We make battery toys and sell them through toy chains. We need a light-up walking toy robot for children from three years up. It stands on the floor in a shop or a bedroom, walks forward on its legs, swings its arms, turns its upper body round and round, flashes and plays music. Children will hold it while it runs, twist it, bend its limbs and carry it by a foot. None of that may break it or leave small parts loose. Parents change the cells, and a child must not be able to reach them.

Our works moulds, decorates, welds and assembles its own toys and has a toolroom. Around it are the usual suppliers: die casters, board assemblers, spring winders, stampers, screw and wire headers, rubber moulders, small-motor makers, painters and carton printers. Assembly is by hand on a line, so each step must be quick and hard to get wrong.

| Need | Target or limit |
|---|---|
| Yearly volume | 150,000 |
| Works cost, without cells | at most €7 |
| Height | 220 to 280 mm |
| Width; depth facing forward, at any step | at most 220 mm; 130 mm |
| Mass with cells | at most 500 g |
| Supply | AA cells (IEC LR6, up to 14.5 x 50.5 mm), 4.5 V, 2 W on average |
| Walking speed, hard floor | at least 40 mm/s |
| Upper body | turns endlessly, at least 15 rpm |
| Arm swing | at least 10° each way |
| Slope on which it must not topple | 8° |
| Press on top of the head (EN 71-1) | 110 N |
| Pull on a foot | 90 N |
| Sideways push on the tip of a hand | 20 N |
| Safety | EN 71-1, EN IEC 62115 |

**Design reasoning**

**What the child does to it**

Walking loads are small. At under 500 g the toy weighs less than 5 N. The hands size it: 110 N on the head, 90 N on a foot, 20 N on a hand, and any joint held or forced while the motor runs. So every driven joint needs a place where it gives, and that place must be weaker than the gears behind it.

I settle on 250 mm tall and 193 mm over the forearms.

**One motor, and no wire across the waist**

Three motors would make waist, arms and legs independent. A 130-size motor takes about 0.3 A here, or 0.3 × 4.5 = 1.35 W, so three would need 4 W against the 2 W allowed, and three gearboxes won't fit €7. One motor drives everything.

Where does it sit? In the pelvis it would be near the legs, but its leads would have to cross a waist that turns endlessly, through slip rings. Cells in the feet would lower the weight and meet the same problem. I put motor, gearbox and cells in the torso and the board in the head. No lead crosses the waist; a 2.5 mm upright shaft carries the drive down through it.

The gears are module 0.5. From the motor's pinion of 9 the steps are 27/9, 36/10 and 36/10, or 38.9 to 1, to the upright shaft. That shaft turns the cam shaft through 36/12. The cam shaft's pinion of 12 walks round a sun gear of 36 that the pelvis holds, and carries the torso with it. In all that is 350 to 1, so 7,000 rpm at the motor gives 20 rpm at the waist. Seen from the pelvis the upright shaft makes eight turns for each of the torso's. Its lower pinion of 9 drives a crown gear of 24, so the legs make three strides a turn, one a second. The price is that the robot can't walk without turning.

At 0.7 mN·m from the motor, and with a quarter left after gears, arms and legs, the waist gets 0.7 × 350 / 4 = 61 mN·m. The torso's 2.8 N on a greased ring of 13 mm radius drags with about 7 mN·m at a friction of 0.2.

**Where each joint gives**

A 0.34 N·m twist on the waist would put 0.34 / 0.009 = 38 N on a sun tooth. With 2.5 mm of shared face and a form factor of 0.3 that is about 100 MPa, and acetal yields near 60. So the sun gear is held by a ramped tooth clutch. A coil spring presses it with 9 N on 35° ramps at 6.3 mm radius, which gives 9 × tan 35° × 6.3 = 40 mN·m without friction. With friction I expect about 90 mN·m greased, or 10 N and 27 MPa on the tooth.

A crank rigidly tied to its leg would also break. A 10 N push at the ankle, 90 mm down, becomes 78 N on a pin 11.5 mm under the hip, and, 13.5 mm from its root, bends the 4 mm pin at about 170 MPa. So each pin runs between the legs of a torsion spring in the thigh, which holds it with about 7 N and gives with 14 N at most. At 11° the leg meets a web on the hip yoke. With both legs held, the crankshaft needs at most 2 × 14 × 1.6 = 45 mN·m. The motor gives 0.7 × 117 × 0.9⁴ = 54 there, before waist and arms take their share.

Each arm is held by a rubber pad on an octagon of its shaft, and clicks round at about 40 mN·m. The hand lamp's leads pass through that shaft, and an arm turned round and round would twist them off. The shoulder's roof prevents that. At 20 mm above the shaft it reaches 77 mm from the robot's middle, and an arm pointing straight up would begin at 66 mm there, so the arm meets the roof within half a turn either way. The roof is part of the torso, so lever and cam are spared. The robot can't be released until the roof has passed a test with the arm forced against it, and the leads have passed one at full twist.

**Walking without lifting a foot**

Lifting a foot means shifting the weight over the other one. I keep both on the floor instead. Each foot has two wheels with pawls that let it roll forward only. The crank's 1.6 mm throw at 11.5 mm swings a leg 8° each way, so a foot slides 2 × 90 × sin 8° = 25 mm. One foot holds while the other rolls.

The body must stay upright, so a steel link hangs inside each leg, 10.5 mm behind its hip and ankle, and makes a parallelogram with it. At 1.2 × 4 mm and 90 mm long it buckles at π²EI/L² = 145 N.

The wheels stand 55.5 mm apart. I put the centre of mass at about 130 mm, so an 8° slope moves it 18 mm. The cells, 20 mm behind the axis, add 3 mm. The nearer wheels are at 27.5 mm; with the feet a full step apart, the line between them passes 26 mm from the middle.

**Arms**

Two eccentrics half a turn apart push levers of 17.5 and 11.2 mm, with throws of 4.5 and 2.9 mm, so both arms swing 15°, opposed. Light springs return them. A 20 N push at the cannon's tip, 92 mm down, bends the shaft with 1.84 N·m. At 10 mm diameter that is about 19 MPa; at 7 mm it would be near 58. So the shaft is 10 mm thick where the arm bends it. It is channelled for the hand lamp's leads.

**Shells and materials**

At 150,000 a year every plastic piece is injection moulded. The shells are ABS with 1.3 mm walls, 1.5 mm on helmet and shoulders. All but the feet are parted front and back, so that both halves pull straight. Polypropylene is cheaper, but the black trim has to be cemented on, and ABS takes solvent cement. Visor, lens, cannon and dome are polycarbonate. Gears, yoke, cranks and shoulder shafts are acetal, which runs on steel with a little grease; gearbox and clutch ring are nylon. Special shafts are cold headed, links and contacts stamped. Axles and ankle pins are standard dowels.

**Cells, board and leads**

Three AA cells lie across the back in a bay, behind a door with a tab and a captive M3 screw in a brass insert. The board stands behind the visor, the 28 mm speaker and the slide switch in the back of the head. The board has six sockets, and no plug fits a socket of another kind. The leads of cells, motor and chest lamp run down the neck into clips on the bay's wall and a notch in the shoulder bridge.

**Putting it together**

The gearbox is built first, with clutch and yoke hanging under it, kept there by the lower pinion. Arms go into the back shell under a screwed bridge, then gearbox and head. Plugs go in while the helmet lies open. Helmet, chest and pelvis close, the cranks go onto opposite flats so they can't be mistimed, then come the legs and feet. Trim goes on along the way. Of 36 screws, 33 are the same 2.6 × 8. Cells change through the door, and the snapped visor uncovers the board. Deeper repair in head, torso or arms means prising off cemented trim.

**Check against the brief**

- Volume: the processes suit 150,000 a year, but mould cavities, cycle times and line hours are still to be worked out.
- Cost: not costed. One motor, no slip rings, one main screw and standard dowels serve it, but mouldings, bought parts and assembly must be priced against the €7 before tools are ordered.
- Size: met. 250 high (220 to 280), 193 wide (at most 220), about 89 + 25 = 114 deep with the feet apart (at most 130).
- Mass: my estimates run from 390 to 450 g; to be weighed.
- Supply: 3 × 1.5 = 4.5 V, met. The largest cells fit as drawn: 3 × 14.5 = 43.5 mm in a bay of 44, and 50.5 mm in 54.7 with the springs. Under the door they have only 0.1 mm, to be checked against moulding tolerances. For 2 W, lamps and sound may average 0.14 A, and the chip's program, not in the model yet, must hold them to it; at their 0.35 A limit the total is 2.9 W. To be tested.
- Walking: a ratchet tooth is 1.8 mm of floor, and pawl play may add 0.6, so 2 × 22.6 = 45 mm/s at the assumed motor speed. To be tested.
- Upper body: endless; 20 rpm at the same motor speed, to be tested.
- Arm swing: met, 15° each way against 10°.
- Slope: 21 mm against 26 by estimate; to be tested.
- Head press: about 8 MPa in the hip journals. With the feet apart the springs give and the legs settle on their stops, with about (57 × 17.2 − 14 × 11.5) / 11.7 = 70 N on the yoke's web. To be tested.
- Foot pull: 3.5 MPa mean in the ankle tongues, but their eyes are split between the leg's halves, and rely on ribs of the sole to stay shut. To be tested.
- Hand push: about 21 MPa in the shaft, where it steps down to 7 mm, without the notch effect of that sharp corner, which needs a radius; the shell ribs are to be tested.
- Safety: captive door screw fitted; both standards to be tested.

Two more weak spots stay open. A dry clutch may hold to about 0.17 N·m, or 50 MPa on the sun tooth, so its grease must be proved to last or its spring made weaker. The cuffs pass the thighs by an estimated 3.3 mm with 2.2 mm of play; the worst case must be added up, and the cuffs slimmed if they can touch.

design.py (build123d, millimetres) builds the pieces and their assembly, and ends with product, the parts list, where each made piece names the folder of its shop programs. Its other words: bodies: what moves as one, the first standing still; joins: how the copies of a body hold; joints: a tree, each at 0 in the pose drawn; holds_by: the pair that keeps a setting, or hand, or load; flexible: thin and springy; stops: copies that meet at the end of a range; loops: pins that close a linkage; couples: gears, screws, belts and cables; followers: pushed along until they touch; rolls: how it runs on the floor; springs: their two ends; cables: drawn only; order: each copy with the way it comes from, and how far; show: about six seconds of the product at work; along: threaded on before the wire is fixed; planet: wheels on a carrier; yearly: how many are made in a year; spec: the ratings, loads, sizes and flows of such a product; drives: what moves each axis. Part 1 of 4:

FILE: design.py
"""A light-up walking toy robot.

One motor in the chest walks the torso round a sun gear that the pelvis holds, rocks the arms by two
eccentrics, and turns the leg cranks through an upright shaft. Each crank swings its leg through a spring
that gives when the leg is forced. Pawls let each foot roll forward only.
The shells part on the plane y = 0. Each is drawn about the joint of its link, on the robot's middle plane.
"""

import math
from collections import namedtuple
from functools import cache

from build123d import *


# ---------------------------------------------------------------- skeleton
HEAD_Z, SHOULDER_Z, WAIST_Z, HIP_Z, ANKLE_Z = 215, 177, 125, 109, 19
LEG_X = 38  # middle of ankle and foot
LINK_X, LINK_Y = 39.8, 10.5  # the leg link hangs behind hip and ankle
CRANK_DROP, CRANK_THROW = 11.5, 1.6  # the crankshaft under the hips
ARM_SWING, HIP_STOP = 15, 11  # a forced leg meets the hip yoke at this angle
LEG_LENGTH = HIP_Z - ANKLE_Z
SHOULDER_UP = SHOULDER_Z - WAIST_Z
FRONT, BACK = -1, 1

# ---------------------------------------------------------------- mouldings and fastenings
WALL, RIB, BEARING_RIB = 1.3, 1.4, 1.8
LIP, LIP_H, LIP_PLAY = 0.55, 0.8, 0.06  # each front shell has a lip, which stands in a rebate of its back shell
LEAD_IN = 0.6
DRAFT = math.tan(math.radians(0.7))  # ribs, bosses and pockets
LEAN = math.tan(math.radians(1.2))  # outer skins
REACH = 45  # further from the parting than any shell
GROOVE = 0.32  # depth of the panel lines
SEAT, TRIM, CEMENT = 0.35, 1.1, 0.05  # depth of a trim's seat, its thickness, and the cement line
PLAY = 0.2  # on the diameter of a moulded bearing
SCREW_D, SCREW_L, SCREW_HEAD = 2.6, 8, 4.9
PILOT_D, PILOT_L, CLEAR_D = 2.1, 8, 2.8
BOSS_D, WELL_D, WELL_BORE, WELL_FLOOR = 5.2, 7.4, 5.4, 2
PIN_D, TIGHT, FREE = 2, 0.06, 0.12  # steel shafts; a hub for their knurl is so much under size, a bearing so much over
PRESS_D, RUN_D = PIN_D - TIGHT, PIN_D + FREE
SHAFT_D = 2.5  # between a shaft's seats: thicker than their knurls, which so pass its bearings

# A sculpted body. rows: (z, x0, x1, depth); fullness: 2 an ellipse, 3 nearly square; at: its place;
# foot: how its first section leans away from the parting; skew: how that section slopes along x.
Form = namedtuple("Form", "rows fullness at foot skew", defaults=((0, 0, 0, 0), LEAN, 0))


def centred(rows):
    return tuple((z, -half, half, depth) for z, half, depth in rows)


# ---------------------------------------------------------------- head, about its middle
HEAD_R, HEAD_WALL = 33.6, 1.5
HEAD_SET = {FRONT: 0.8, BACK: 2.5}  # each half is a ball whose middle lies this far past the parting
NECK_D, NECK_Z = 34, -33.3
NECK = Form(centred(((NECK_Z, NECK_D / 2, NECK_D / 2), (-25, NECK_D / 2, NECK_D / 2))), 2)
SPIGOT_R, SPIGOT_BORE, SPIGOT_FLANGE, SPIGOT_Z = 8, 6.3, 10.3, -35.3  # hexagons, but the flange is a rectangle
VISOR_BROW = [(0, 13.2), (6, 13.1), (11.7, 12.7)]
VISOR_SIDE = [(17.2, 16.5), (24.2, 9.5), (28.7, 0), (28.1, -6), (25.4, -12.4)]
VISOR_CHIN = [(0, -18.1), (16.3, -16.3), VISOR_SIDE[-1]]
VISOR_HOOKS = [(VISOR_BROW[0][1], 1), (VISOR_CHIN[0][1], -1)]  # the edge that each stands at, and the way of its barb
HOOK_W, HOOK_T, HOOK_L, HOOK_BARB = 6, 1.2, 8, 0.7
VISOR_LUGS, VISOR_PROUD = [(23.5, 7.5), (-23.5, 7.5), (16.3, -15), (-16.3, -15)], 0.9
FRAME_BROW = [(0, 18.2), (4, 18.2), (8.6, 18.1)]
FRAME_SIDE = [(16.5, 22.5), (25.7, 13.6), (31.2, 1.5), (30.6, -7), (27.3, -14.5)]
FRAME_CHIN, FRAME_PROUD = [(0, -21.3), (17.5, -19.3), FRAME_SIDE[-1]], 1.3
JAW_LINES = ([(23.8, -18.6), (20.4, -22.4), (16.6, -26)],)
CREST = {FRONT: [(7.8, 18.8), (14.4, 25.5), (15.4, 40)], BACK: [(10, 23), (14.4, 25.5), (15.4, 40)]}
CREST_RIB_W, CREST_RIB_Y, CREST_RIB_PROUD, CREST_GAP = 12, (-26.6, 20.5), 1.5, 0.14
TEMPLE_RIBS, TEMPLE_PROUD = [(33, 37), (42, 46), (51, 55), (60, 92)], 1.5  # degrees from the top
EAR_AT, EAR_TILT, EAR_D, EAR_L = (34.6, 0, -12), 13, 21, 11
EAR_FIN_W, EAR_FIN_TOP = 4, 12
RING_D, RING_BORE, RING_T = 15, 10, 1.8
HEAD_SCREWS = [(16.5, -19, -8), (-16.5, -19, -8), (0, 26.3, -5)]  # x, z, and the y where boss and well meet
SPEAKER_AT, SPEAKER_HOLE, SPEAKER_PITCH = (0, 21, 6), 2.2, 4.2  # in the back of the helmet
SWITCH_AT, SWITCH_PITCH, SWITCH_TRAVEL, SWITCH_KNOB = (0, 19.1, -15.5), 15, 3, 3  # under the speaker
BOARD_AT, BOARD_SIZE, BOARD_T, BOARD_HOLES = (0, 11, 2), (44, 28), 1.2, [(-18.5, -3), (18.5, -3)]
BOARD_CORNER = 2
BOARD_SOCKETS = {  # ways and places; no plug fits a socket of another kind
    "Harness": (4, [(1, -10)]), "Motor": (3, [(-9, -10)]), "Lamp": (2, [(17, -10), (-17, -10), (10, -10)]), "Head": (5, [(0, 10)])}

# ---------------------------------------------------------------- torso, about the waist seam
TORSO_ROWS = (  # z, half width, depth in front, and depth behind
    (0.6, 29.3, 25.6, 24.5), (4.5, 29.5, 25.8, 24.7), (8, 30.4, 26.4, 25), (11, 32.7, 27.8, 25.5),
    (17, 36.8, 30.3, 26), (26, 41, 32.8, 26.3), (34, 42.6, 33.8, 26.3), (43, 42.3, 32.8, 26),
    (50, 40.8, 29.8, 25), (56, 38.5, 24, 22), (61, 35, 15.5, 15), (63.8, 31, 7, 7))
TORSO = {FRONT: Form(centred(r[:3] for r in TORSO_ROWS), 2.35), BACK: Form(centred((*r[:2], r[3]) for r in TORSO_ROWS), 2.9)}
SHOULDER_RISE, SHOULDER_WALL = 35, 1.5
SHOULDER = Form(((-19, -5, 7, 6), (-13, -12, 16, 13.5), (-6, -16, 21, 17.5), (2, -19.2, 22.8, 19.5), (11, -19.3, 21, 19.8),
                 (20, -17.4, 15.5, 18.3), (29, -13.7, 10, 14), (35, -8.3, 6.8, 9), (38.5, -1.8, 3.8, 3)), 2.5, (43, 0, 53, 90 - SHOULDER_RISE))
SADDLE_Z = 56.5  # the neck stands on it
SADDLE = [(17.8, SADDLE_Z), (20, 61), (33, 64.6), (33, 75)]
COLLAR = [(0, 46.6), (8, 47.2), (13.5, 48.9), (18.3, 54), (20.3, 60), (20.6, 66)]
CAP_EDGE = [(38, 81), (42.5, 75.3), (47, 71.5), (53, 69.3), (59, 65), (62.3, 59), (63.5, 52)]
CAP_RIDGE_W, CAP_RIDGE_END, CAP_RIDGE_PROUD = 13, 70.5, 1.4
CAP_PULL = 42  # degrees above level: the way that the cap leaves its mould and goes onto the shoulder
CAP_MOUTH = [(75.6, 70.2), (85, 78.9), (85, 90), (38, 90)]
SOCKET_D, SOCKET_X = 27.2, 58.5  # the opening for the arm
LENS_Z, LENS_SIZE, BEZEL_SIZE, BEZEL_Y, LENS_Y, LENS_RISE = 41, (11.4, 14.6), (17, 20), -36.3, -34.3, 2.4
CHEST_LINES = (
    [(39, 34), (37.3, 40), (34, 44)], [(34, 44), (28, 43), (22, 41.3)], [(22, 41.3), (18, 35.7), (13, 33.7), (7, 33)],
    [(35, 16), (32.5, 20.6), (29, 24), (23, 22), (14.4, 18), (7.4, 15.3), (0, 14.4)],
    [(31, 10.8), (23, 14.5), (14.4, 19), (9.5, 22.7)], [(9.5, 22.7), (5, 23.5), (0, 23.7)],
    [(29.6, 9.6), (23, 10), (18, 8.7), (9, 8.4), (0, 8.3)], [(28.4, 4.6), (19, 4.4), (9.5, 4.4)],
    [(24.5, 59.5), (22.5, 52.5), (17, 46.5), (10.5, 44)])
BELT_PLATE, BELT_Y = [(7.3, 2), (8.5, 7.2)], -27
BELT_BEAD = ((4.8, -0.5), (5.5, 0.4), (6.4, 0.9), (7.3, 0.9), (8, 0.2))  # z, and how far it stands out from the waist
WAIST_D, WAIST_BORE, WAIST_FLANGE, WAIST_RING = 24, 20.6, 29, 32
WAIST_FLANGE_Z = (-4.1, -2.3)
TORSO_SCREWS = [(s * x, z, y) for s in (1, -1) for x, z, y in ((32.9, 22, -2), (45, 62, -4))]
CELL_D, CELL_L, CELL_PITCH = 14.3, 50.3, 14.6  # IEC LR6 (AA)
BAY_Z, BAY_X, BAY_FLOOR, BAY_RIM, BAY_WALL = 31, 28, 12.8, 27.4, 1.4
BAY_H, CELL_Y = 3 * CELL_PITCH + 0.2, BAY_FLOOR + CELL_D / 2 + 0.05
DOOR_T, DOOR_SCREW_X, DOOR_BOSS, DOOR_TAB_W, DOOR_TAB_L = 1.5, 33.2, 9, 9, 2
DOOR_THREAD, DOOR_SCREW_L, DOOR_WAIST, DOOR_WELL = 3, 10, 2.3, 6.6  # the captive screw of EN IEC 62115
RETAINER_D, RETAINER_T, INSERT_D, INSERT_L = 6, 0.3, 4, 4
INSERT_Y = BAY_RIM + DOOR_T - DOOR_SCREW_L + INSERT_L
WIRE_D = 0.9  # 28 AWG stranded
CLIP_Y, CLIP_L, CLIP_T = 8, 3, 1.4  # two fingers pinch the leads that run along the bay's wall
CLIPS_DOWN, CLIP_ACROSS = [(12, 42), (12, 27)], (-13, 49.6)
PLATE_T, PLATE_W, PLATE_H, TAG_W, TAG_L = 0.3, 12.4, 12, 3.2, 5.4  # battery contacts
TAG_HOLE, TAG_HOLE_Y = 1, 1.6 - TAG_L
DIMPLE_D, DIMPLE_H, PLATE_BARB = 2.4, 0.6, 0.2  # a plus pole bears on a dimple, clear of the slot's lips; a reversed cell can't reach it
PLATE_X = BAY_X - 0.05 - PLATE_T
Spring = namedtuple("Spring", "wire outer coils free fitted")
CONTACT_SPRING = Spring(0.5, 5.2, 4, 8.5, 2 * PLATE_X - DIMPLE_H - CELL_L)

# ---------------------------------------------------------------- gearbox, about the waist seam
MODULE, SHIFT, BACKLASH, CENTRE_PLAY = 0.5, 0.3, 0.08, 0.05
PINION_TIP, WHEEL_TIP = 0.9, 1.2  # long tips keep the teeth in mesh over the bearings' play
PINION_TEETH, SUN_TEETH, CROWN_TEETH = 9, 36, 24
FIRST, SECOND, OUTPUT = (27, 10), (36, 10), (36, 12)  # wheel and pinion of each compound gear
WHEEL_T, PINION_T, PINION_L = 2, 3, 4
CASE_Z, CASE_WALL, COVER_Z, MOTOR_Z = 3, 1.3, 16.5, 18
CASE_FLOOR, CASE_SEAT = CASE_Z + 1.5, 2.15
SUN_Z, CAM_GEAR_Z, UPRIGHT_GEAR_Z, SECOND_Z, FIRST_Z, MOTOR_PINION_Z = (5.2, 8), 5.5, 8.1, 10.7, 11.1, 10.2  # undersides
POST_D, POST_HEX, POST_Z = 8, 6.4, (-11.5, -3)
BUSH_D, END_PLAY = 3.6, 0.15


def beside(at, teeth, mate, angle):
    """The axis of a gear that meshes with one at `at`, in that direction from it."""
    distance = MODULE * (teeth + mate) / 2 + CENTRE_PLAY
    return at[0] + distance * math.cos(math.radians(angle)), at[1] + distance * math.sin(math.radians(angle))


CAM_WAY, SECOND_WAY, FIRST_WAY, MOTOR_WAY = -50, -117, 165, 113
CAM_AT = beside((0, 0), SUN_TEETH, OUTPUT[1], CAM_WAY)
SECOND_AT = beside((0, 0), OUTPUT[0], SECOND[1], SECOND_WAY)
FIRST_AT = beside(SECOND_AT, SECOND[0], FIRST[1], FIRST_WAY)
MOTOR_AT = beside(FIRST_AT, FIRST[0], PINION_TEETH, MOTOR_WAY)
CASE_LOBES = [((13.5, 5.3), 4.4), ((-19.5, 5.3), 4.4), (FIRST_AT, 7.7), (SECOND_AT, 9.9), (CAM_AT, 9.9)]
CASE_SCREWS, CASE_PEGS = [(15.2, 7.4), (2.1, -20.7), (-9.4, 8.1)], [(-21.8, 7.9), (16.8, 0)]
GEAR_PIN_L, CAM_SHAFT_L, UPRIGHT_L, CRANKSHAFT_L, CRANKSHAFT_D = 14, 40, 43, 38, 3
CROWN_Z = (2.2, -0.8, -2.4, -5)  # from its pitch plane: the front of its hub, the roots of its teeth, its back, and the end of its hub
CROWN_X = MODULE * PINION_TEETH / 2 + CENTRE_PLAY
CRANK_FLAT, CRANK_COLLAR = 1, (4.5, 1.1)  # the flats' distance from the axis; diameter and length of the crown gear's shoulder
SHAFT_Z, UPRIGHT_Z, PIN_Z = 3.4, -24.3, 4  # lower ends
LAMP_Y, LAMP_POST = -25.4, (6.6, 1.3)  # the chest lamp stands on a post of the cover
MOTOR_D, MOTOR_FLATS, MOTOR_L, MOTOR_CAP, MOTOR_BOSS, MOTOR_SHAFT_L, MOTOR_TAG = 20.1, 15.1, 25, 5, 6.1, 9, 6.6  # size 130
MOTOR_LUG_X, MOTOR_LUG_Y, MOTOR_LUG_H = (3.3, 5.3), 7, 3.2  # a lug on the bay's wall holds the motor down, beside its tag

# ---------------------------------------------------------------- arm drive
LEVER = {1: 17.5, -1: 11.2}  # length on the left (+x) and on the right
FINGER_D, LEVER_T, LEVER_SPRING = 4, 3, 7.6
SPRING_X = {1: 19.8, -1: -8.2}
CAM_Z, CAM_T = 38, 5  # where the two eccentrics meet
CAM_R = -CAM_AT[1] - FINGER_D / 2 - 0.02
CAM_THROW = {hand: length * math.sin(math.radians(ARM_SWING)) for hand, length in LEVER.items()}
AXLE_D, AXLE_X, AXLE_COLLAR, CHANNEL_W = 7, (11.5, 75.8), 13, 2.6
AXLE_NECK = (5.2, 24)  # under the saddle it is thinner: diameter and end
AXLE_ROOT = (10, 42)  # where the arm bends it, it is thicker: diameter and start
AXLE_RIBS, GRIP_RIBS, GRIP_AF, GRIP_L = (33, 55), (61.2, 72.6), 8.6, 4
GRIP_PAD, GRIP_SQUEEZE = (2.8, 5, 3.4), 0.35  # a forced arm clicks round its octagon at about 0.04 N m
GRIP_X, GRIP_SEAT = GRIP_RIBS[1] - PLAY - GRIP_PAD[0] / 2, GRIP_AF / 2 - GRIP_SQUEEZE + GRIP_PAD[2]
BRIDGE_Y, BRIDGE_SCREWS = -(AXLE_D + PLAY) / 2, [(36.3, 45.2), (-36.3, 45.2)]
BRIDGE = [(12, 50.6), (16, 52.6), (28, 52.6), (31, 56), (37, 56), (39.4, 48), (39.4, 43.4), (38, 42), (33, 42), (30, 47.8)]
GUARD_X, GUARD_Y, GUARD_Z = (-4.2, 16), (-19, 2.5), 44  # the bridge's shelf, between the leads and the cam
ARM_SPRING = Spring(0.4, 4.6, 6, 14, BAY_FLOOR - BAY_WALL - LEVER_T / 2)

# ---------------------------------------------------------------- arm, about the shoulder axis
CUFF_AT, CUFF_TILT = (73.5, 0, -66), 16
UPPER_ARM = Form(((-38, 68.8, 92.2, 11.5), (-27, 68.6, 91.2, 11.4), (-22, 67.2, 90, 11.4), (-17, 64.4, 88.7, 11.7), (-10, 62.6, 87.1, 11.8),
                  (0, 60, 82.8, 11.5), (6, 60, 78.8, 10.2), (10, 61.5, 75.2, 7.8), (12.4, 65, 71.5, 3.5)), 2.15)
FOREARM = Form(((CUFF_AT[2], 57.2, 89.8, 17), (-58, 58, 93.9, 17.9), (-50, 60.1, 96.2, 17.9), (-42, 63, 96.5, 16.4), (-34, 67, 94.5, 13.6)),
               2.05, skew=-math.tan(math.radians(CUFF_TILT)))
BAND, BAND_T = [(60, -33.4), (100, -33.4), (100, -15), (88.3, -16.4), (78, -21.7), (60, -22.8)], 1.3
BAND_PEG, BAND_KNOB, BAND_SEAM = (80, -27.5), (89.3, -26.5, 12), 0.24
BAND_STUD = (83, -26, 6.6, -13)  # x, z, diameter and face
BUTTON_AT, BUTTON_TILT, BUTTON_D = (57.5, 0, -47.5), 20, 11
ARM_LINES = ([(77, -21), (75.3, -16), (70.3, -11.5), (64.8, -10)],)
FOREARM_LINES = ([(93, -36), (90.3, -39), (90.2, -44), (91.8, -51), (90.4, -57), (87.2, -63), (86.5, -68)],
                 [(67.2, -38), (65.8, -44), (62.7, -51), (63.6, -57.5), (59.7, -60.3)])
ARM_SCREWS = [(72.5, -11.8, -1), (83, -41, -4), (83.5, -57, -5)]
CUFF_D, CUFF_T, WRIST_D, WRIST_L, HAND_D, HAND_FLANGE = 38.6, 6.4, 32, 3.4, 29.4, 1.3
DOME_RISE, DOME_SKIRT = 12, (34.6, 9.4)  # the right cuff has a skirt: diameter and end
CANNON_DRUMS = [(25.6, 14.5), (21.5, 20)]  # diameter and end
CANNON_BARRELS = [(10, 11.5, 4.6, 16), (6, 7.8, 4.8, 23.6)]  # count, circle radius, diameter, end

# ---------------------------------------------------------------- pelvis, about the hip axis
PELVIS = Form(centred(((-23, 4, 5), (-22, 10.3, 11), (-19.6, 16.2, 16.3), (-15, 20, 21), (-9, 23.8, 24.2),
                       (-2, 27.7, 26.2), (6.5, 30.6, 27), (15.3, 31.4, 26.4))), 2.3)
BUCKLE, BUCKLE_FRAME, BUCKLE_Y = [(0, 3.5), (9.3, 7.8), (9.3, 12.4)], 1.1, -27.8
STUD_AT, STUD_D, STUD_Y = (13.8, -1.3), 9, -26.6
PELVIS_LINES = ([(27, 7), (22.5, 5), (19.5, 3)], [(24, -1), (20.5, -8.5), (15.5, -16)])
KEEL, KEEL_TOP = [(7.6, 4.2), (7.2, -4), (8.3, -12), (6.8, -17), (3.5, -19.2), (0, -19.7)], 0.7
KEEL_SET = (2, 1.5)  # each flank is the skin, set over and forward by so much
HIP_GUARD = (36, 7)  # the flange over each thigh: tip and half depth
PELVIS_SCREWS = [(21, 9.7, -9), (-21, 9.7, -9), (-5.5, -17.2, -1)]
JOURNAL_D, JOURNAL_NECK, STUB_D, WEB_T = 11, 8.6, 3.5, 3  # hip yoke
FRAME_RIB_X, HIP_PAD_X, HIP_RIB_X = 12.4, 32, 40.8
CRANK_D, CRANK_X, CRANK_PIN_D, CRANK_PIN_L = 7.6, (14.1, 20.3), 4, 14.6
CLUTCH_D, CLUTCH_Z, CLUTCH_TOOTH, CLUTCH_TEETH, CLUTCH_T, CLUTCH_SLEEVE = 16, 6.3, 0.8, 12, 1.6, 10.6
CLUTCH_R, CLUTCH_RAMP, CLUTCH_LUGS, CLUTCH_LUG = (5.2, 7.4), 35, 4, (3, 10.4)  # the teeth's span and slope; the lugs' number, width and reach
YOKE_FLOOR, YOKE_POST, CLUTCH_LIFT = (-3.7, -2), -0.5, 1.1
CLUTCH_SPRING = Spring(1, 12.6, 2, 10, CLUTCH_Z - CLUTCH_T - YOKE_FLOOR[1])

# ---------------------------------------------------------------- leg, about the hip axis
THIGH = Form(((-34, 22.6, 50.4, 14.5), (-27, 21.7, 51.4, 15), (-19, 20.6, 52.2, 15.8), (-13, 22.2, 52.2, 16.3), (-7, 25.9, 51.8, 16.4),
              (0, 29.4, 50.6, 16), (6, 31.3, 49, 14.3), (10, 32.2, 47, 11.2), (12.6, 34, 44, 6.8), (13.6, 37, 41, 2.5)), 2.45)
SHIN = Form(((-75.5, 16.3, 56.6, 19.2), (-71, 14.3, 58, 20.8), (-63, 13.2, 58.6, 21.6), (-51, 13, 58.7, 21.4), (-43, 13.9, 58.3, 20.5),
             (-34, 16.8, 56.8, 18.5), (-27.6, 20.6, 52.8, 16.2)), 2.6, foot=math.tan(math.radians(8.5)))
THIGH_LINES = ([(36, 8.5), (33.6, -1), (28.8, -11), (24.5, -17.5)],)
SHIN_LINES = ([(51, -68), (51.5, -51), (50.5, -35), (47.5, -29.8)], [(47.5, -29.8), (39, -29.3), (30, -29.8)], [(30, -29.8), (26, -33.5), (23.5, -51), (24, -68)])
KNEE_AT, KNEE_SIZE = (38.5, -34.3), (18, 7.2)
PAD_Z, PAD_SIZE, PAD_PROUD, PAD_RIM = -2.6, (27, 19.5), 0.3, 1
DISC_AT, DISC_TILT, DISC_D, DISC_L = (63, 0, -46), 4, 21, 9.3
LEG_SCREWS = [(45.2, -17.5, -3), (27.5, -65, -9), (48, -65, -9)]
TONGUE_X, TONGUE_R, ANKLE_PIN_D, ANKLE_TIGHT = (3.5, 5.5), 4.5, 2.5, 0.04
GUSSET_T, GUSSET_Z, GUSSET_SLOPE = 0.9, -70.5, 20  # in the shin, over each tongue; its top rises from the parting to the wall
LINK_T, LINK_W, EYE_D, LINK_PLAY, STUB_PLAY = 1.2, 4, 6.6, 0.05, 0.1  # stamped steel
# The crank's pin runs between the legs of a torsion spring. They hold it with 7 N, and give with 14 N at most before the leg meets its stop.
FORK_WIRE, FORK_R, FORK_TURNS, FORK_PITCH, FORK_SET = 1.2, 2.55, 3.5, 1.3, 18
FORK_X, FORK_Z, FORK_L = (29.2, 29.2 + FORK_TURNS * FORK_PITCH), -25, 16.6

# ---------------------------------------------------------------- foot, on the floor under the ankle
SOLE_Z, SOLE_T, SKIRT_Z, BAND_WALL, BAND_GAP = 2, 1.3, 10, 1.5, 0.14
FOOT = Form(((-3, -43.6, 44.6, 26.7), (11, -43, 44, 26.2), (16, -41.6, 43.2, 25.7), (20, -38.6, 41.6, 25), (24, -33, 38.2, 24.2),
             (28, -26.5, 32.2, 23.2), (31.5, -22.5, 26.2, 22), (33.8, -19.5, 21.5, 20)), 2.8)  # z, y0, y1, half width
FOOT_BAND = [(50, 15.5), (20, 15.5), (-6, 15), (-12, 20.5), (-17, 22.5), (-25, 20.3), (-50, 19.5)]
TOE_Y, TOE_Z, TOE_PROUD = -25, 13, 0.8
FOOT_SCREWS, FOOT_MEET = [(15, -12), (-15, 17)], 17
CHEEK_X, CHEEK_Y, FOOT_PIN_L = 5.85, (-32, 37), 16  # the walls that carry axles and pins
LUG_Y, LUG_Z = (-4, LINK_Y + 4), 15.6  # the lugs into which the ankle pins are pressed
STAY_X, STAY_Y, STAY_Z = TONGUE_X[0] - 0.2, TONGUE_R + 0.15, ANKLE_Z - 0.5  # ribs of the sole, before and behind each tongue
STAY_T = {FRONT: 1.3, BACK: 2.8}  # the rear ones stand free between the lugs
RELIEFS = [((-18, -7), 10), ((12.5, 24.8), 7)]  # between ankle and wheels the sole's cheeks are low: span and height
WHEEL_Y, TYRE_D, RIM_D, TYRE_W, WHEEL_W = (-28, 27.5), 16, 12, 7, 11  # on this wheelbase it stands at 10 degrees
RATCHET_TEETH, RATCHET_R, RATCHET_W = 28, (6.1, 6.8), 2.6
PAWL_BACK, PAWL_PIN = 7, 2.4

# ---------------------------------------------------------------- bought units
SPEAKER_D, SPEAKER_H, SPEAKER_RIM, SPEAKER_GASKET, SPEAKER_TRAY, SPEAKER_FLOOR, SPEAKER_CUP = 28, 5, 2, 0.6, 2.6, 22, 13.5
SWITCH_BODY, SWITCH_FRAME, SWITCH_LEVER = (10.6, 5.7, 5), (19.5, 5.7, 0.4), 10  # SS12F15
PLUG_PITCH, SOCKET_W, SOCKET_H = 2, 4.5, 6  # JST PH
ON_FLOOR, HANGING = (Align.CENTER, Align.CENTER, Align.MIN), (Align.CENTER, Align.CENTER, Align.MAX)


# ================================================================ shapes that the pieces share
def eased(rows, count):
    """Rows at even steps, on curves that pass through the given ones and never overshoot them."""
    steps = [math.hypot(b[0] - a[0], max(abs(v - u) for u, v in zip(a[1:], b[1:]))) for a, b in zip(rows, rows[1:])]
    rates = [[(v - u) / h for u, v in zip(a, b)] for a, b, h in zip(rows, rows[1:], steps)]
    slopes = [rates[0], *([2 * p * q / (p + q) if p * q > 0 else 0 for p, q in zip(a, b)] for a, b in zip(rates, rates[1:])), rates[-1]]
    out = []
    for i in range(count):
        s, k = i * sum(steps) / (count - 1), 0
        while k < len(steps) - 1 and s > steps[k]:
            s, k = s - steps[k], k + 1
        t, h = s / steps[k], steps[k]
        out.append([(1 + 2 * t) * (1 - t) ** 2 * a + t * (1 - t) ** 2 * h * p + t * t * (3 - 2 * t) * b + t * t * (t - 1) * h * q
                    for a, b, p, q in zip(rows[k], rows[k + 1], slopes[k], slopes[k + 1])])
    return out


def sections(rows, inset):
    """The rows of the body that lies `inset` under the skin (over it, if negative), evenly spaced."""
    moved, last = [], len(rows) - 1
    for k, row in enumerate(rows):
        a, b = rows[max(k - 1, 0)], rows[min(k + 1, last)]
        flares = [math.atan2(out * (b[i] - a[i]), b[0] - a[0]) for i, out in ((1, -1), (2, 1), (3, 1))]
        rise = 1 if k == 0 else -1 if k == last else math.sin(sum(flares) / 3)
        x0, x1, depth = (inset * (1 - rise * math.sin(f)) / math.cos(f) for f in flares)
        moved.append((row[0] + inset * rise, row[1] + x0, row[2] - x1, row[3] - depth))
    return eased(moved, 2 * len(rows) - 2)


def oval(angle, fullness):
    c, s = math.cos(angle), math.sin(angle)
    r = (abs(c) ** fullness + abs(s) ** fullness) ** (-1 / fullness)
    return r * c, r * s


@cache
def half(form, side, inset=0.0):
    """The half of a sculpted body on one side of the parting, drafted all round, its flat ends too."""
    rows, wires, spans = sections(form.rows, inset), [], 10
    for k, (z, x0, x1, depth) in enumerate(rows):
        part, mid, wide = k / (len(rows) - 1), (x0 + x1) / 2, (x1 - x0) / 2
        lean, skew = form.foot + (-LEAN - form.foot) * part, form.skew * (1 - part)
        flat = [oval(math.pi * i / spans, form.fullness) for i in range(spans + 1)]
        flat = [((wide - 1.5 * LEAN * depth * v) * u, depth * v) for u, v in flat]
        points = [Vector(mid + x, side * y, z + lean * y + skew * x) for x, y in flat]
        ends = [Vector(-1.5 * LEAN, way * side, way * lean - 1.5 * LEAN * skew) * (depth * math.pi / spans) for way in (1, -1)]
        arch = Edge.make_spline(points, ends, parameters=list(range(spans + 1)), scale=False)
        wires.append(Location(form.at[:3], (0, form.at[3], 0)) * Wire([arch, Edge.make_line(points[-1], points[0])]))
    return Solid.make_loft(wires)


@cache
def shoe(inset=0.0):
    """The foot's body, which is drawn from its mould upward."""
    wires, spans = [], 24
    for z, y0, y1, wide in sections(FOOT.rows, inset):
        ring = [oval(2 * math.pi * i / spans, FOOT.fullness) for i in range(spans)]
        points = [Vector(wide * v, (y0 + y1) / 2 + (y1 - y0) / 2 * u, z) for u, v in ring]
        wires.append(Wire([Edge.make_spline(points, periodic=True, parameters=list(range(spans + 1)))]))
    return Solid.make_loft(wires)


def block(xs, ys, zs):
    lows = [min(pair) for pair in (xs, ys, zs)]
    return Solid.make_box(*(abs(b - a) for a, b in (xs, ys, zs)), Plane(origin=lows))


def rod(d, start, end, end_d=None):
    way = Vector(end) - Vector(start)
    plane = Plane(origin=start, z_dir=way)
    return Solid.make_cone(d / 2, end_d / 2, way.length, plane) if end_d else Solid.make_cylinder(d / 2, way.length, plane)


def post(d, tip, root):
    """A boss or cored hole: d across at its tip, with draft toward its root."""
    return rod(d, tip, root, d + 2 * DRAFT * (Vector(root) - Vector(tip)).length)


def grown(corners, by):
    """A polygon with every side moved outward."""
    turn = math.copysign(1, sum(a[0] * b[1] - a[1] * b[0] for a, b in zip(corners, corners[1:] + corners[:1])))
    ways = [(Vector(b) - Vector(a)).normalized() for a, b in zip(corners, corners[1:] + corners[:1])]
    outs = [Vector(w.Y, -w.X) * turn for w in ways]
    return [tuple(Vector(p) + (a + b) * (by / (1 + a.dot(b))))[:2] for p, a, b in zip(corners, outs[-1:] + outs, outs)]


def drafted(corners, axis, tip, root, draft=DRAFT):
    """A polygon at `tip` along the axis, carried to `root` with draft. Its corners are (y, z), (x, z) or (x, y)."""
    k = "xyz".index(axis)
    levels = ((corners, tip), (grown(corners, draft * abs(root - tip)), root))
    return Solid.make_loft([Wire.make_polygon([(*p[:k], level, *p[k:]) for p in points]) for points, level in levels], ruled=True)


def square(us, vs):
    return [(us[0], vs[0]), (us[1], vs[0]), (us[1], vs[1]), (us[0], vs[1])]


def hexagon(r, first=0):
    return [(r * math.cos(math.radians(first + 60 * k)), r * math.sin(math.radians(first + 60 * k))) for k in range(6)]


def octagon(af):
    r = af / 2 / math.cos(math.pi / 8)
    return [(r * math.cos(math.pi * k / 8), r * math.sin(math.pi * k / 8)) for k in range(1, 16, 2)]


def rib(xs, zs, side, tip=-1.0):
    """A rib that runs from a shell's wall to `tip` off the parting."""
    return drafted(square(xs, zs), "y", side * tip, side * REACH)


def flipped(points):
    return [(-x, z) for x, z in reversed(points)]


def both(points):
    """A line and its mirror image about x = 0, as one."""
    return flipped(points) + points[points[0][0] == 0:]


def outline(*runs):
    """A face inside runs of points: each run a spline, with straight lines between the runs."""
    edges = []
    for run, after in zip(runs, runs[1:] + runs[:1]):
        if len(run) > 1:
            edges.append(Edge.make_spline([Vector(p) for p in run]) if len(run) > 2 else Edge.make_line(*run))
        if run[-1] != after[0]:
            edges.append(Edge.make_line(run[-1], after[0]))
    return Face(Wire(edges))


def polygon(points):
    return outline(*[[p] for p in points])


def prism(face, side, start=-1.0, end=REACH):
    """A face drawn in x and z, pushed out from the parting."""
    return Solid.extrude(Pos(0, side * start, 0) * (Plane.XZ * face), (0, side * (end - start), 0))


def flared(face, side, growth, start=-1.0, end=REACH):
    """The same, growing by that share of its size each millimetre from where the skin lies (30 off the parting)."""
    middle = face.bounding_box().center()
    wires = [face.outer_wire().scale(1 + growth * (y - 30), about=middle) for y in (start, end)]
    return Solid.make_loft([Pos(0, side * y, 0) * (Plane.XZ * w) for w, y in zip(wires, (start, end))], ruled=True)


def panel_line(points, body, side, depth):
    """A V groove in a skin, along a line drawn in x and z; it leans toward the pull of the mould."""
    path, count, pull = Edge.make_spline([(x, 0, z) for x, z in points]), 2 * len(points), Vector(0, side, 0)
    skin, vees = body.faces().sort_by(SortBy.AREA)[-1], []
    for k in range(count + 1):
        way = path % (k / count)
        spot, normal = skin.find_intersection_points(Axis(path @ (k / count) + way * 0.3 * ((k == count) - (k == 0)), pull))[0]
        along = (way - pull * (way.dot(normal) / pull.dot(normal))).normalized()
        up = normal + pull * 0.4
        up = (up - along * up.dot(along)).normalized()
        root = spot - normal * depth
        vees.append([root, *(root + up * 1.6 + along.cross(up) * 1.5 * hand for hand in (1, -1))])
    rails = [Edge.make_spline(list(rail), parameters=list(range(count + 1))) for rail in zip(*vees)]
    flanks = [Face.make_surface_from_curves(rails[k - 1], rails[k]) for k in range(3)]
    return Solid(Shell(flanks + [Face(Wire.make_polygon(vees[k])) for k in (0, -1)])).fix()


def lined(form, side, lines):
    """A sculpted half with its panel lines."""
    body = grooved = half(form, side)
    for k, line in enumerate(lines):
        grooved = grooved.cut(panel_line(line, body, side, GROOVE + 0.04 * (k % 3)))
    return grooved


def mirrored_lines(lines):
    """Panel lines of the robot's left side, and those of its right."""
    crossing = [both(line[::-1]) for line in lines if line[-1][0] == 0]
    return crossing + [copy for line in lines if line[-1][0] for copy in (line, flipped(line))]


def other_hand(shape):
    return shape.mirror(Plane.YZ)


def pair(*shapes):
    return [*shapes, *map(other_hand, shapes)]


def seam_face(bodies):
    """What half bodies cover of the parting."""
    return [Face(face.outer_wire()) for body in bodies for face in body.faces() if face.bounding_box().size.Y < 0.01]


def seam_step(bodies, side, wall=WALL, gaps=()):
    """The lip on a front shell's rim, or its rebate in the back shell. bodies(inset): the front halves under the skin."""
    outer, inner, height = (wall - LIP, wall - 0.03, LIP_H) if side == FRONT else (wall - LIP - LIP_PLAY, wall + 0.3, LIP_H + LIP_PLAY)
    with BuildSketch(Plane.XZ) as band:
        add([Plane.XZ.to_local_coords(face) for face in seam_face(bodies(outer))])
        add([*[Plane.XZ.to_local_coords(face) for face in seam_face(bodies(inner))], *gaps], mode=Mode.SUBTRACT)
    return [Solid.extrude(face, (0, height, 0)) for face in band.sketch.faces()]


SEAM_MODE = {FRONT: Mode.ADD, BACK: Mode.SUBTRACT}


def columns(screws, side):
    """What the screws of two half shells need inside them: bosses in the front half, wells in the back."""
    if side == FRONT:
        return [post(BOSS_D, (x, y, z), (x, -REACH, z)) for x, z, y in screws]
    return [post(WELL_D, (x, y - 1, z), (x, REACH, z)) for x, z, y in screws]


def well_ends(screws):
    """The wells reach across the parting, and centre on the bosses."""
    return [rod(WELL_D - 0.1, (x, y - 1, z), (x, 0, z), WELL_D + 2 * DRAFT * (1 - y)).cut(rod(BOSS_D + 0.1, (x, y, z), (x, y - 1, z), BOSS_D + 0.6)) for x, z, y in screws]


def pilot(mouth, way, length=PILOT_L, d=PILOT_D):
    """The cored hole that a screw taps: d across at half its depth, with a lead-in."""
    taper = DRAFT * length / 2
    profile = [(0, 0), (d / 2 + taper + 0.25, 0), (d / 2 + taper, 0.4), (d / 2 - taper, length), (0, length)]
    return Plane(origin=mouth, z_dir=way).location * turned(profile)


def screw_holes(screws, side, depths=None):
    """Tall bosses are cored deeper than their screws go."""
    if side == FRONT:
        return [pilot((x, y, z), (0, -1, 0), depth) for (x, z, y), depth in zip(screws, depths or [PILOT_L] * len(screws))]
    return [post(WELL_BORE, (x, y + WELL_FLOOR, z), (x, REACH, z)).fuse(rod(CLEAR_D, (x, y, z), (x, y + WELL_FLOOR, z))) for x, z, y in screws]


def turned(profile):
    """A body of revolution about z through (r, z)."""
    return Solid.revolve(Plane.XZ * polygon(profile), 360, Axis.Z)


# ================================================================ head
EAR_PLACE = Location(EAR_AT, (0, 90 + EAR_TILT, 0))


@cache
def ball(side, inset=0.0, flatter=0.0):
    """Half of the helmet's ball."""
    behind = HEAD_SET[side] + flatter
    plane = Plane((0, -side * behind, 0), x_dir=(0, -side, 0), z_dir=(1, 0, 0))
    return Solid.make_sphere(math.hypot(HEAD_R - inset, behind), plane).split(Plane((0, 0, 0), z_dir=(0, side, 0)))


def face_plate(brow, cheek, chin):
    return outline(both(brow), cheek, both(chin)[::-1], flipped(cheek))


def visor_outline(scale=1.0):
    return face_plate(VISOR_BROW, VISOR_SIDE, VISOR_CHIN).scale(scale, about=(0, 0, 0))


def crest_seat(side, gap=0.0):
    return drafted(grown(both(CREST[side]), gap), "y", -side, side * REACH)


def ear_plug(gap=0.0):
    """The ear's tapered drum, in its own frame: its face lies on z = 0."""
    return rod(EAR_D + 2 * gap, (0, 0, 0), (0, 0, -EAR_L - 0.5 * bool(gap)), EAR_D - 1.2 + 2 * gap - 0.05 * bool(gap))


def helmet_openings():
    """Ears, their fins and the neck's bore: all lie across the parting."""
    fin = block((28, 38), (-EAR_FIN_W / 2 - CEMENT, EAR_FIN_W / 2 + CEMENT), (-6, EAR_FIN_TOP + CEMENT))
    return [*pair(EAR_PLACE * ear_plug(CEMENT), fin), drafted(hexagon(SPIGOT_BORE), "z", -45, -28, 0)]


def helmet_room(side, inset=HEAD_WALL):
    return ball(side, inset).fuse(half(NECK, side, inset))


def helmet_skin(side):
    with BuildPart() as skin:
        add([ball(side), half(NECK, side)])
        if side == FRONT:
            add([panel_line(line, ball(side), side, GROOVE) for line in mirrored_lines(JAW_LINES)], mode=Mode.SUBTRACT)
        for first, last in TEMPLE_RIBS:  # they fade into the ball away from the seam
            corners = [(r * math.sin(math.radians(a)), r * math.cos(math.radians(a))) for r, a in ((28, first), (40, first), (40, last), (28, last))]
            add(pair(drafted(corners, "y", side * 20, -side).intersect(ball(side, -TEMPLE_PROUD, 3)).solid()))
        add(drafted(hexagon(SPIGOT_R), "z", SPIGOT_Z - RIB / 2, NECK_Z + 1, 0).split(Plane((0, 0, 0), z_dir=(0, side, 0))))
        add(drafted(square((-SPIGOT_FLANGE, SPIGOT_FLANGE), (SPIGOT_Z - RIB + 0.1, SPIGOT_Z - 0.1)), "y", side * (SPIGOT_FLANGE - 1.4), 0))
        add(crest_seat(side, CREST_GAP).cut(ball(side, SEAT)), mode=Mode.SUBTRACT)
    return skin.part


def helmet_seam(side):
    """It stops short of the crest's seat, the ears and the neck."""
    top = HEAD_R + 5
    gaps = [square((-16.5 + 0.3 * side, 16.5 - 0.3 * side), (0, top)), square((-top, top), (-top, EAR_FIN_TOP + 1 - 0.3 * side))]
    jaws = [square((hand * 15, hand * top), (-top, -23 + 0.3 * side)) for hand in (1, -1)]
    return seam_step(lambda inset: [ball(FRONT, inset)], side, HEAD_WALL, [polygon(gaps[0]), polygon(gaps[1]).cut(*map(polygon, jaws))])


def catch_y(edge):
    """Where a hook of the visor catches."""
    return HEAD_SET[FRONT] - math.sqrt((HEAD_R - SEAT) ** 2 - edge ** 2) + HOOK_L


def visor_hook(edge, way):
    """It snaps behind a rib of the helmet; a blade in the seam presses it free, and the visor uncovers the board."""
    y = catch_y(edge)
    profile = [(-HOOK_L - 1.2, -0.1 - HOOK_T), (-HOOK_L - 1.2, -0.1), (0.08, 0), (0.08, HOOK_BARB), (0.6, HOOK_BARB), (2.2, -0.2), (2.2, 0.05 - HOOK_T)]
    corners = [(y + along, edge + way * out) for along, out in profile]
    blade = drafted(corners, "x", -HOOK_W, HOOK_W, 0)
    return blade.intersect(rib((-HOOK_W / 2, HOOK_W / 2), (edge - 3, edge + 3), FRONT, -y - 3)).solid()


def make_helmet_front():
    catches = [rib((-HOOK_W / 2 - 1.2, HOOK_W / 2 + 1.2), sorted((edge + way * 0.05, edge + way * 1.7)), FRONT, -catch_y(edge)) for edge, way in VISOR_HOOKS]
    notches = [drafted(square((-HOOK_W / 2 - 0.3, HOOK_W / 2 + 0.3), sorted((edge - way * 2.5, edge + way * 0.12))), "y", catch_y(edge) - 12, catch_y(edge) + 1) for edge, way in VISOR_HOOKS]
    with BuildSketch() as window:
        add(visor_outline(0.95))
        with Locations(*VISOR_LUGS):
            Circle(2.4, mode=Mode.SUBTRACT)
    with BuildPart() as shell:
        add(helmet_skin(FRONT))
        add(flared(face_plate(FRAME_BROW, FRAME_SIDE, FRAME_CHIN), FRONT, -0.001, 5).intersect(ball(FRONT, -FRAME_PROUD)))
        add(helmet_room(FRONT).cut(*catches, *columns(HEAD_SCREWS, FRONT)), mode=Mode.SUBTRACT)
        add(helmet_seam(FRONT))
        add(flared(visor_outline(1.004), FRONT, 0.0015, 5).cut(ball(FRONT, SEAT + CEMENT)), mode=Mode.SUBTRACT)
        add(prism(window.sketch.face(), FRONT, 14).cut(ball(FRONT, HEAD_WALL + 1)), mode=Mode.SUBTRACT)
        add(helmet_openings() + notches + screw_holes(HEAD_SCREWS, FRONT, [10.5] * 3), mode=Mode.SUBTRACT)
    return shell.part


def helmet_back_holes():
    """The speaker's holes and the slot for the switch."""
    spots = [(0, 0), *hexagon(SPEAKER_PITCH, 30), *hexagon(2 * SPEAKER_PITCH, 30), *hexagon(math.sqrt(3) * SPEAKER_PITCH)]
    holes = [rod(SPEAKER_HOLE, (x, 23, SPEAKER_AT[2] + z), (x, REACH, SPEAKER_AT[2] + z)) for x, z in spots]
    wide, high = (SWITCH_KNOB + SWITCH_TRAVEL + 1) / 2, (SWITCH_KNOB + 1) / 2
    return holes + [rib((-wide, wide), (SWITCH_AT[2] - high, SWITCH_AT[2] + high), BACK, 21)]


def make_helmet_back():
    x, y, z = SPEAKER_AT
    seat = post(SPEAKER_D + 2.6, (x, y - 1.6, z), (x, REACH, z)).cut(rod(SPEAKER_D - 2, (x, y, z), (x, REACH, z), SPEAKER_D - 2.6),
                                                                    rod(SPEAKER_D + 0.5, (x, y - 1.6, z), (x, y, z), SPEAKER_D + 0.2))
    board = [(bx, BOARD_AT[1], BOARD_AT[2] + bz) for bx, bz in BOARD_HOLES]
    switch = [(way * SWITCH_PITCH / 2, SWITCH_AT[1], SWITCH_AT[2]) for way in (1, -1)]
    bosses = [post(d, at, (at[0], REACH, at[2])) for d, places in ((BOSS_D, board), (4.4, switch)) for at in places]
    with BuildPart() as shell:
        add(helmet_skin(BACK))
        add(helmet_room(BACK).cut(seat, *bosses, *columns(HEAD_SCREWS, BACK)), mode=Mode.SUBTRACT)
        add(helmet_seam(BACK), mode=Mode.SUBTRACT)
        add(well_ends(HEAD_SCREWS))
        add([pilot(at, (0, 1, 0), 11) for at in board], mode=Mode.SUBTRACT)
        add([pilot(at, (0, 1, 0), 5.3, 1.75) for at in switch], mode=Mode.SUBTRACT)
        add(helmet_openings() + helmet_back_holes() + screw_holes(HEAD_SCREWS, BACK), mode=Mode.SUBTRACT)
    return shell.part


def make_visor():
    with BuildPart() as visor:
        add(ball(FRONT, -VISOR_PROUD))
        add(ball(FRONT, SEAT), mode=Mode.SUBTRACT)
        add(flared(visor_outline(), FRONT, 0.0015, 5), mode=Mode.INTERSECT)
        add([visor_hook(*hook).intersect(ball(FRONT)).solid() for hook in VISOR_HOOKS])
    return visor.part


def make_crest():
    front, back = CREST_RIB_Y
    x, corner = CREST_RIB_W / 2, 1.6
    ridge = drafted(both([(x - corner, front), (x, front + corner), (x, back - corner), (x - corner, back)]), "z", 36, 19.5, LEAN)
    with BuildPart() as crest:
        for side in (FRONT, BACK):
            skin = crest_seat(side).intersect(ball(side, SEAT - CEMENT - TRIM)).solid()
            add(skin.fuse(ridge.intersect(ball(side, -CREST_RIB_PROUD)).solid()).cut(ball(side, SEAT - CEMENT)))
    return crest.part


def ear_fin():
    """The strip that runs up the helmet's seam from the ear, in the ear's frame."""
    ring = rod(2 * (HEAD_R + TEMPLE_PROUD), (0, -EAR_FIN_W / 2, 0), (0, EAR_FIN_W / 2, 0)).cut(rod(2 * (HEAD_R - 1), (0, -5, 0), (0, 5, 0)))
    return ring.intersect(block((25, 40), (-5, 5), (-2.5, EAR_FIN_TOP))).solid().moved(EAR_PLACE.inverse())


def ear_room():
    return rod(EAR_D - 4.2, (0, 0, -EAR_L - 1), (0, 0, -HEAD_WALL), EAR_D - 4.6)


def make_ear():
    with BuildPart() as ear:
        add(ear_plug())
        chamfer(ear.edges().group_by(Axis.Z)[-1], 0.8)
        Cylinder(RING_BORE / 2 - CEMENT, RING_T - 0.6, align=ON_FLOOR)
        add(ear_fin())
        add(ear_room(), mode=Mode.SUBTRACT)
    return ear.part


def make_ear_ring():
    with BuildPart() as ring:
        Cylinder(RING_D / 2, RING_T, align=ON_FLOOR)
        Cylinder(RING_BORE / 2, RING_T, align=ON_FLOOR, mode=Mode.SUBTRACT)
        fillet(ring.edges().group_by(Axis.Z)[-1], 0.7)
    return ring.part


def make_board():
    with BuildPart() as board:
        with BuildSketch():
            RectangleRounded(*BOARD_SIZE, BOARD_CORNER)
            with Locations(*BOARD_HOLES):
                Circle(CLEAR_D / 2, mode=Mode.SUBTRACT)
        extrude(amount=BOARD_T)
    return board.part


# ================================================================ torso
def saddle(side, inset=0.0):
    return drafted(grown(both(SADDLE), inset), "y", 0, side * REACH, LEAN)


@cache
def trunk(side, inset=0.0):
    return half(TORSO[side], side, inset).cut(saddle(side, inset))


@cache
def torso_body(side, inset=0.0):
    """The shoulders' walls are thicker, for the caps' seats."""
    return trunk(side, inset).fuse(*pair(half(SHOULDER, side, inset * SHOULDER_WALL / WALL)))


def cap_outline(gap=0.0):
    return outline([(x - gap, z - gap) for x, z in CAP_EDGE], *[[(x, z - 2 * gap)] for x, z in CAP_MOUTH])


def collar_outline(scale=1.0):
    return outline(both(COLLAR)).scale(scale, about=(0, SADDLE_Z, 0))


def ellipse_at(size, y, more=0.0):
    """An oval about the chest lens."""
    return Pos(0, y, LENS_Z) * (Plane.XZ * Wire([Edge.make_ellipse((size[0] + more) / 2, (size[1] + more) / 2)]))


def bezel(gap=0.0):
    levels = ((-24, 2.2), (BEZEL_Y + 1, 1.2), (BEZEL_Y, -0.8))
    return Solid.make_loft([ellipse_at(BEZEL_SIZE, y, more + 2 * gap) for y, more in levels], ruled=True)


def lens_pocket(more=0.0):
    """Behind the bezel, for the lens's flange."""
    return Solid.make_loft([ellipse_at(LENS_SIZE, LENS_Y - more, 2.6 + more), ellipse_at(LENS_SIZE, -23, 3.2 + more)], ruled=True)


def lens_hole():
    return Solid.make_loft([ellipse_at(LENS_SIZE, y, 0.1) for y in (LENS_Y + 1, -REACH)], ruled=True)


def neck_seat(gap):
    return rod(NECK_D + 2 * gap, (0, 0, SADDLE_Z - 3), (0, 0, 70))


def torso_openings():
    """Arms, neck and waist: all lie across the parting."""
    arm = rod(SOCKET_D, (SOCKET_X, 0, SHOULDER_UP), (85, 0, SHOULDER_UP))
    return [*pair(arm), drafted(hexagon(SPIGOT_R + 0.1), "z", SADDLE_Z - 3, SADDLE_Z + 1, 0), rod(WAIST_BORE, (0, 0, -12), (0, 0, CASE_Z + 1))]


def waist_neck(side):
    """The flanged journal that turns in the pelvis, and its thrust ring."""
    low, high = WAIST_FLANGE_Z
    r, flange, ring = WAIST_D / 2, WAIST_FLANGE / 2, WAIST_RING / 2
    neck = turned([(0, low), (flange, low + 0.3), (flange, high - 0.1), (r, high), (r, 0.05), (ring, 0.15), (ring, 1.5), (0, 1.5)])
    return neck.split(Plane((0, 0, 0), z_dir=(0, side, 0)))


def axle_ribs(side):
    """The outer bearing lies in both shells, the inner one in the back alone."""
    inner, outer = AXLE_RIBS
    ribs = [rib((outer, outer + BEARING_RIB), (25, 85), side)]
    return pair(*ribs, rib((inner, inner + BEARING_RIB), (SHOULDER_UP - 7, 85), side)) if side == BACK else pair(*ribs)

def axle_forks():
    """The horns of the inner bearings, and the bosses of the bridge that shuts them."""
    x, r = AXLE_RIBS[0], (AXLE_D + PLAY) / 2
    horn = [(0, r), (BRIDGE_Y + LEAD_IN, r + 0.04), (BRIDGE_Y, r + LEAD_IN), (BRIDGE_Y, r + 2.6), (0, r + 2.7)]
    horns = [drafted([(y, SHOULDER_UP + way * z) for y, z in horn], "x", x + 0.05, x + BEARING_RIB - 0.05, 0) for way in (1, -1)]
    return [*pair(*horns), *[post(BOSS_D, (bx, BRIDGE_Y, bz), (bx, 0, bz)) for bx, bz in BRIDGE_SCREWS]]


def wire_clips():
    """Two for the red lead, and one for the black lead with the motor's."""
    fingers = []
    for way in (1, -1):
        near = (WIRE_D - 0.05) / 2
        fingers += [rib((x + way * near, x + way * (near + CLIP_T)), (z - CLIP_L / 2, z + CLIP_L / 2), BACK, CLIP_Y) for x, z in CLIPS_DOWN]
        (x, z), near = CLIP_ACROSS, WIRE_D - 0.05
        fingers.append(rib((x - CLIP_L / 2, x + CLIP_L / 2), (z + way * near, z + way * (near + CLIP_T)), BACK, CLIP_Y))
    return fingers


def axle_bearings():
    inner, outer = AXLE_RIBS
    return pair(*[rod(d + PLAY, (x - 1, 0, SHOULDER_UP), (end, 0, SHOULDER_UP)) for d, x, end in ((AXLE_D, inner, inner + 3), (AXLE_ROOT[0], outer, SOCKET_X + 1))])


def torso_seam(side):
    """It stops short of the caps' seats, the neck and the waist."""
    gaps = [square((-60, 60), (-5, 9.5 - 0.3 * side)), square((-22 + 0.3 * side, 22 - 0.3 * side), (50, 70)),
            *[square((hand * (39 + 0.3 * side), hand * 90), (62, 90)) for hand in (1, -1)], *[square((hand * (57.5 + 0.3 * side), hand * 90), (25, 63)) for hand in (1, -1)]]
    return seam_step(lambda inset: [trunk(FRONT, inset), *pair(half(SHOULDER, FRONT, inset))], side, gaps=map(polygon, gaps))


def belt_bead(side):
    _, wide, *depths = TORSO_ROWS[1]
    return half(Form(centred((z, wide + proud, depths[side == BACK] + proud) for z, proud in BELT_BEAD), TORSO[side].fullness), side)


def torso_skin(side, lines=()):
    with BuildPart() as skin:
        add(lined(TORSO[side], side, lines))
        add(belt_bead(side))
        add(saddle(side), mode=Mode.SUBTRACT)
        add(pair(half(SHOULDER, side).cut(prism(cap_outline(CEMENT), side).cut(half(SHOULDER, side, SEAT)))))
    return skin.part


def make_chest():
    holders = [rib((x, x + RIB), (MOTOR_Z + 0.15, MOTOR_Z + 6), FRONT, 14) for x in (-6, 13)]  # they hold the gearbox down
    holders.append(rib((MOTOR_AT[0] - 6, MOTOR_AT[0] - 6 + RIB), (MOTOR_Z + MOTOR_L + 0.15, MOTOR_Z + MOTOR_L + 4), FRONT, 1))  # and the motor
    with BuildPart() as shell:
        add(torso_skin(FRONT, mirrored_lines(CHEST_LINES)))
        add(prism(collar_outline(1.005), FRONT).cut(trunk(FRONT, SEAT), neck_seat(0)), mode=Mode.SUBTRACT)
        add([bezel(), drafted(both(BELT_PLATE), "y", BELT_Y, BELT_Y + 3, 0.3)])
        add(torso_body(FRONT, WALL).cut(*axle_ribs(FRONT), *holders, *columns(TORSO_SCREWS, FRONT)), mode=Mode.SUBTRACT)
        add([waist_neck(FRONT), *torso_seam(FRONT)])
        add([lens_hole(), lens_pocket()], mode=Mode.SUBTRACT)
        add(torso_openings() + screw_holes(TORSO_SCREWS, FRONT, [14, 11] * 2), mode=Mode.SUBTRACT)
        add(axle_bearings(), mode=Mode.SUBTRACT)
    return shell.part


def bay_corners(half_width, more=0.0):
    return square((-half_width, half_width), (BAY_Z - BAY_H / 2 - more, BAY_Z + BAY_H / 2 + more))


def door_corners():
    """The bay's rim with its corners broken."""
    x, z, c = BAY_X + BAY_WALL, BAY_H / 2 + BAY_WALL, 1.2
    return both([(x - c, BAY_Z - z), (x, BAY_Z - z + c), (x, BAY_Z + z - c), (x - c, BAY_Z + z)])


def contact_places():
    """The contact plates: the end of the bay, the middle of the plate, and the cells that it spans."""
    return [(end, BAY_Z + end * offset * CELL_PITCH, cells) for end in (1, -1) for offset, cells in ((-1, 1), (0.5, 2))]


def bay_room():
    """The battery bay, with its dividers, the slots of the contact plates and the notch for the door's tab."""
    with BuildPart() as room:
        add(drafted(bay_corners(PLATE_X - 1.4), "y", BAY_FLOOR, REACH))
        for end, z, cells in contact_places():
            wide = (PLATE_W + (cells - 1) * CELL_PITCH) / 2
            add(rib((end * (PLATE_X - 2), end * (BAY_X - 0.02)), (z - wide + 1, z + wide - 1), BACK, BAY_FLOOR))
            add(rib((end * (PLATE_X - 0.1), end * BAY_X), (z - wide, z + wide), BACK, BAY_FLOOR))
            if cells == 1:
                add(block((end * (BAY_X - 1.2), end * BAY_X), (BAY_FLOOR - BAY_WALL, BAY_FLOOR), (z - TAG_W / 2 - 0.3, z + TAG_W / 2 + 0.3)))
        for z in (BAY_Z - CELL_PITCH / 2, BAY_Z + CELL_PITCH / 2):
            add(drafted(square((-20, 20), (z - 0.6, z + 0.6)), "y", BAY_FLOOR + 4, BAY_FLOOR, 0.1), mode=Mode.SUBTRACT)
        add(block((-BAY_X - BAY_WALL - 0.2, -20), (BAY_RIM - DOOR_T, REACH), (BAY_Z - DOOR_TAB_W / 2 - 0.15, BAY_Z + DOOR_TAB_W / 2 + 0.15)))
    return room.part


def keeper_room():
    """Under the keeper of the door's tab; open to the inside, so that the core can form it."""
    x = -BAY_X - BAY_WALL - 0.2
    return drafted(square((x - DOOR_TAB_L, x), (BAY_Z - DOOR_TAB_W / 2 - 0.15, BAY_Z + DOOR_TAB_W / 2 + 0.15)), "y", BAY_RIM - 0.05, 10)


def door_well():
    """The seat of the brass insert, under a well in which the loosened screw lets the door slide."""
    top, tip = BAY_RIM - INSERT_Y, BAY_RIM - INSERT_Y + INSERT_L
    profile = [(0, 0), (DOOR_WELL / 2 + top * DRAFT, 0), (DOOR_WELL / 2, top), (INSERT_D / 2, top), (INSERT_D / 2 - 0.04, tip), (INSERT_D / 2 - 0.3, tip), (INSERT_D / 2 - 0.35, tip + 1), (0, tip + 1)]
    return Plane(origin=(DOOR_SCREW_X, BAY_RIM, BAY_Z), z_dir=(0, -1, 0)).location * turned(profile)
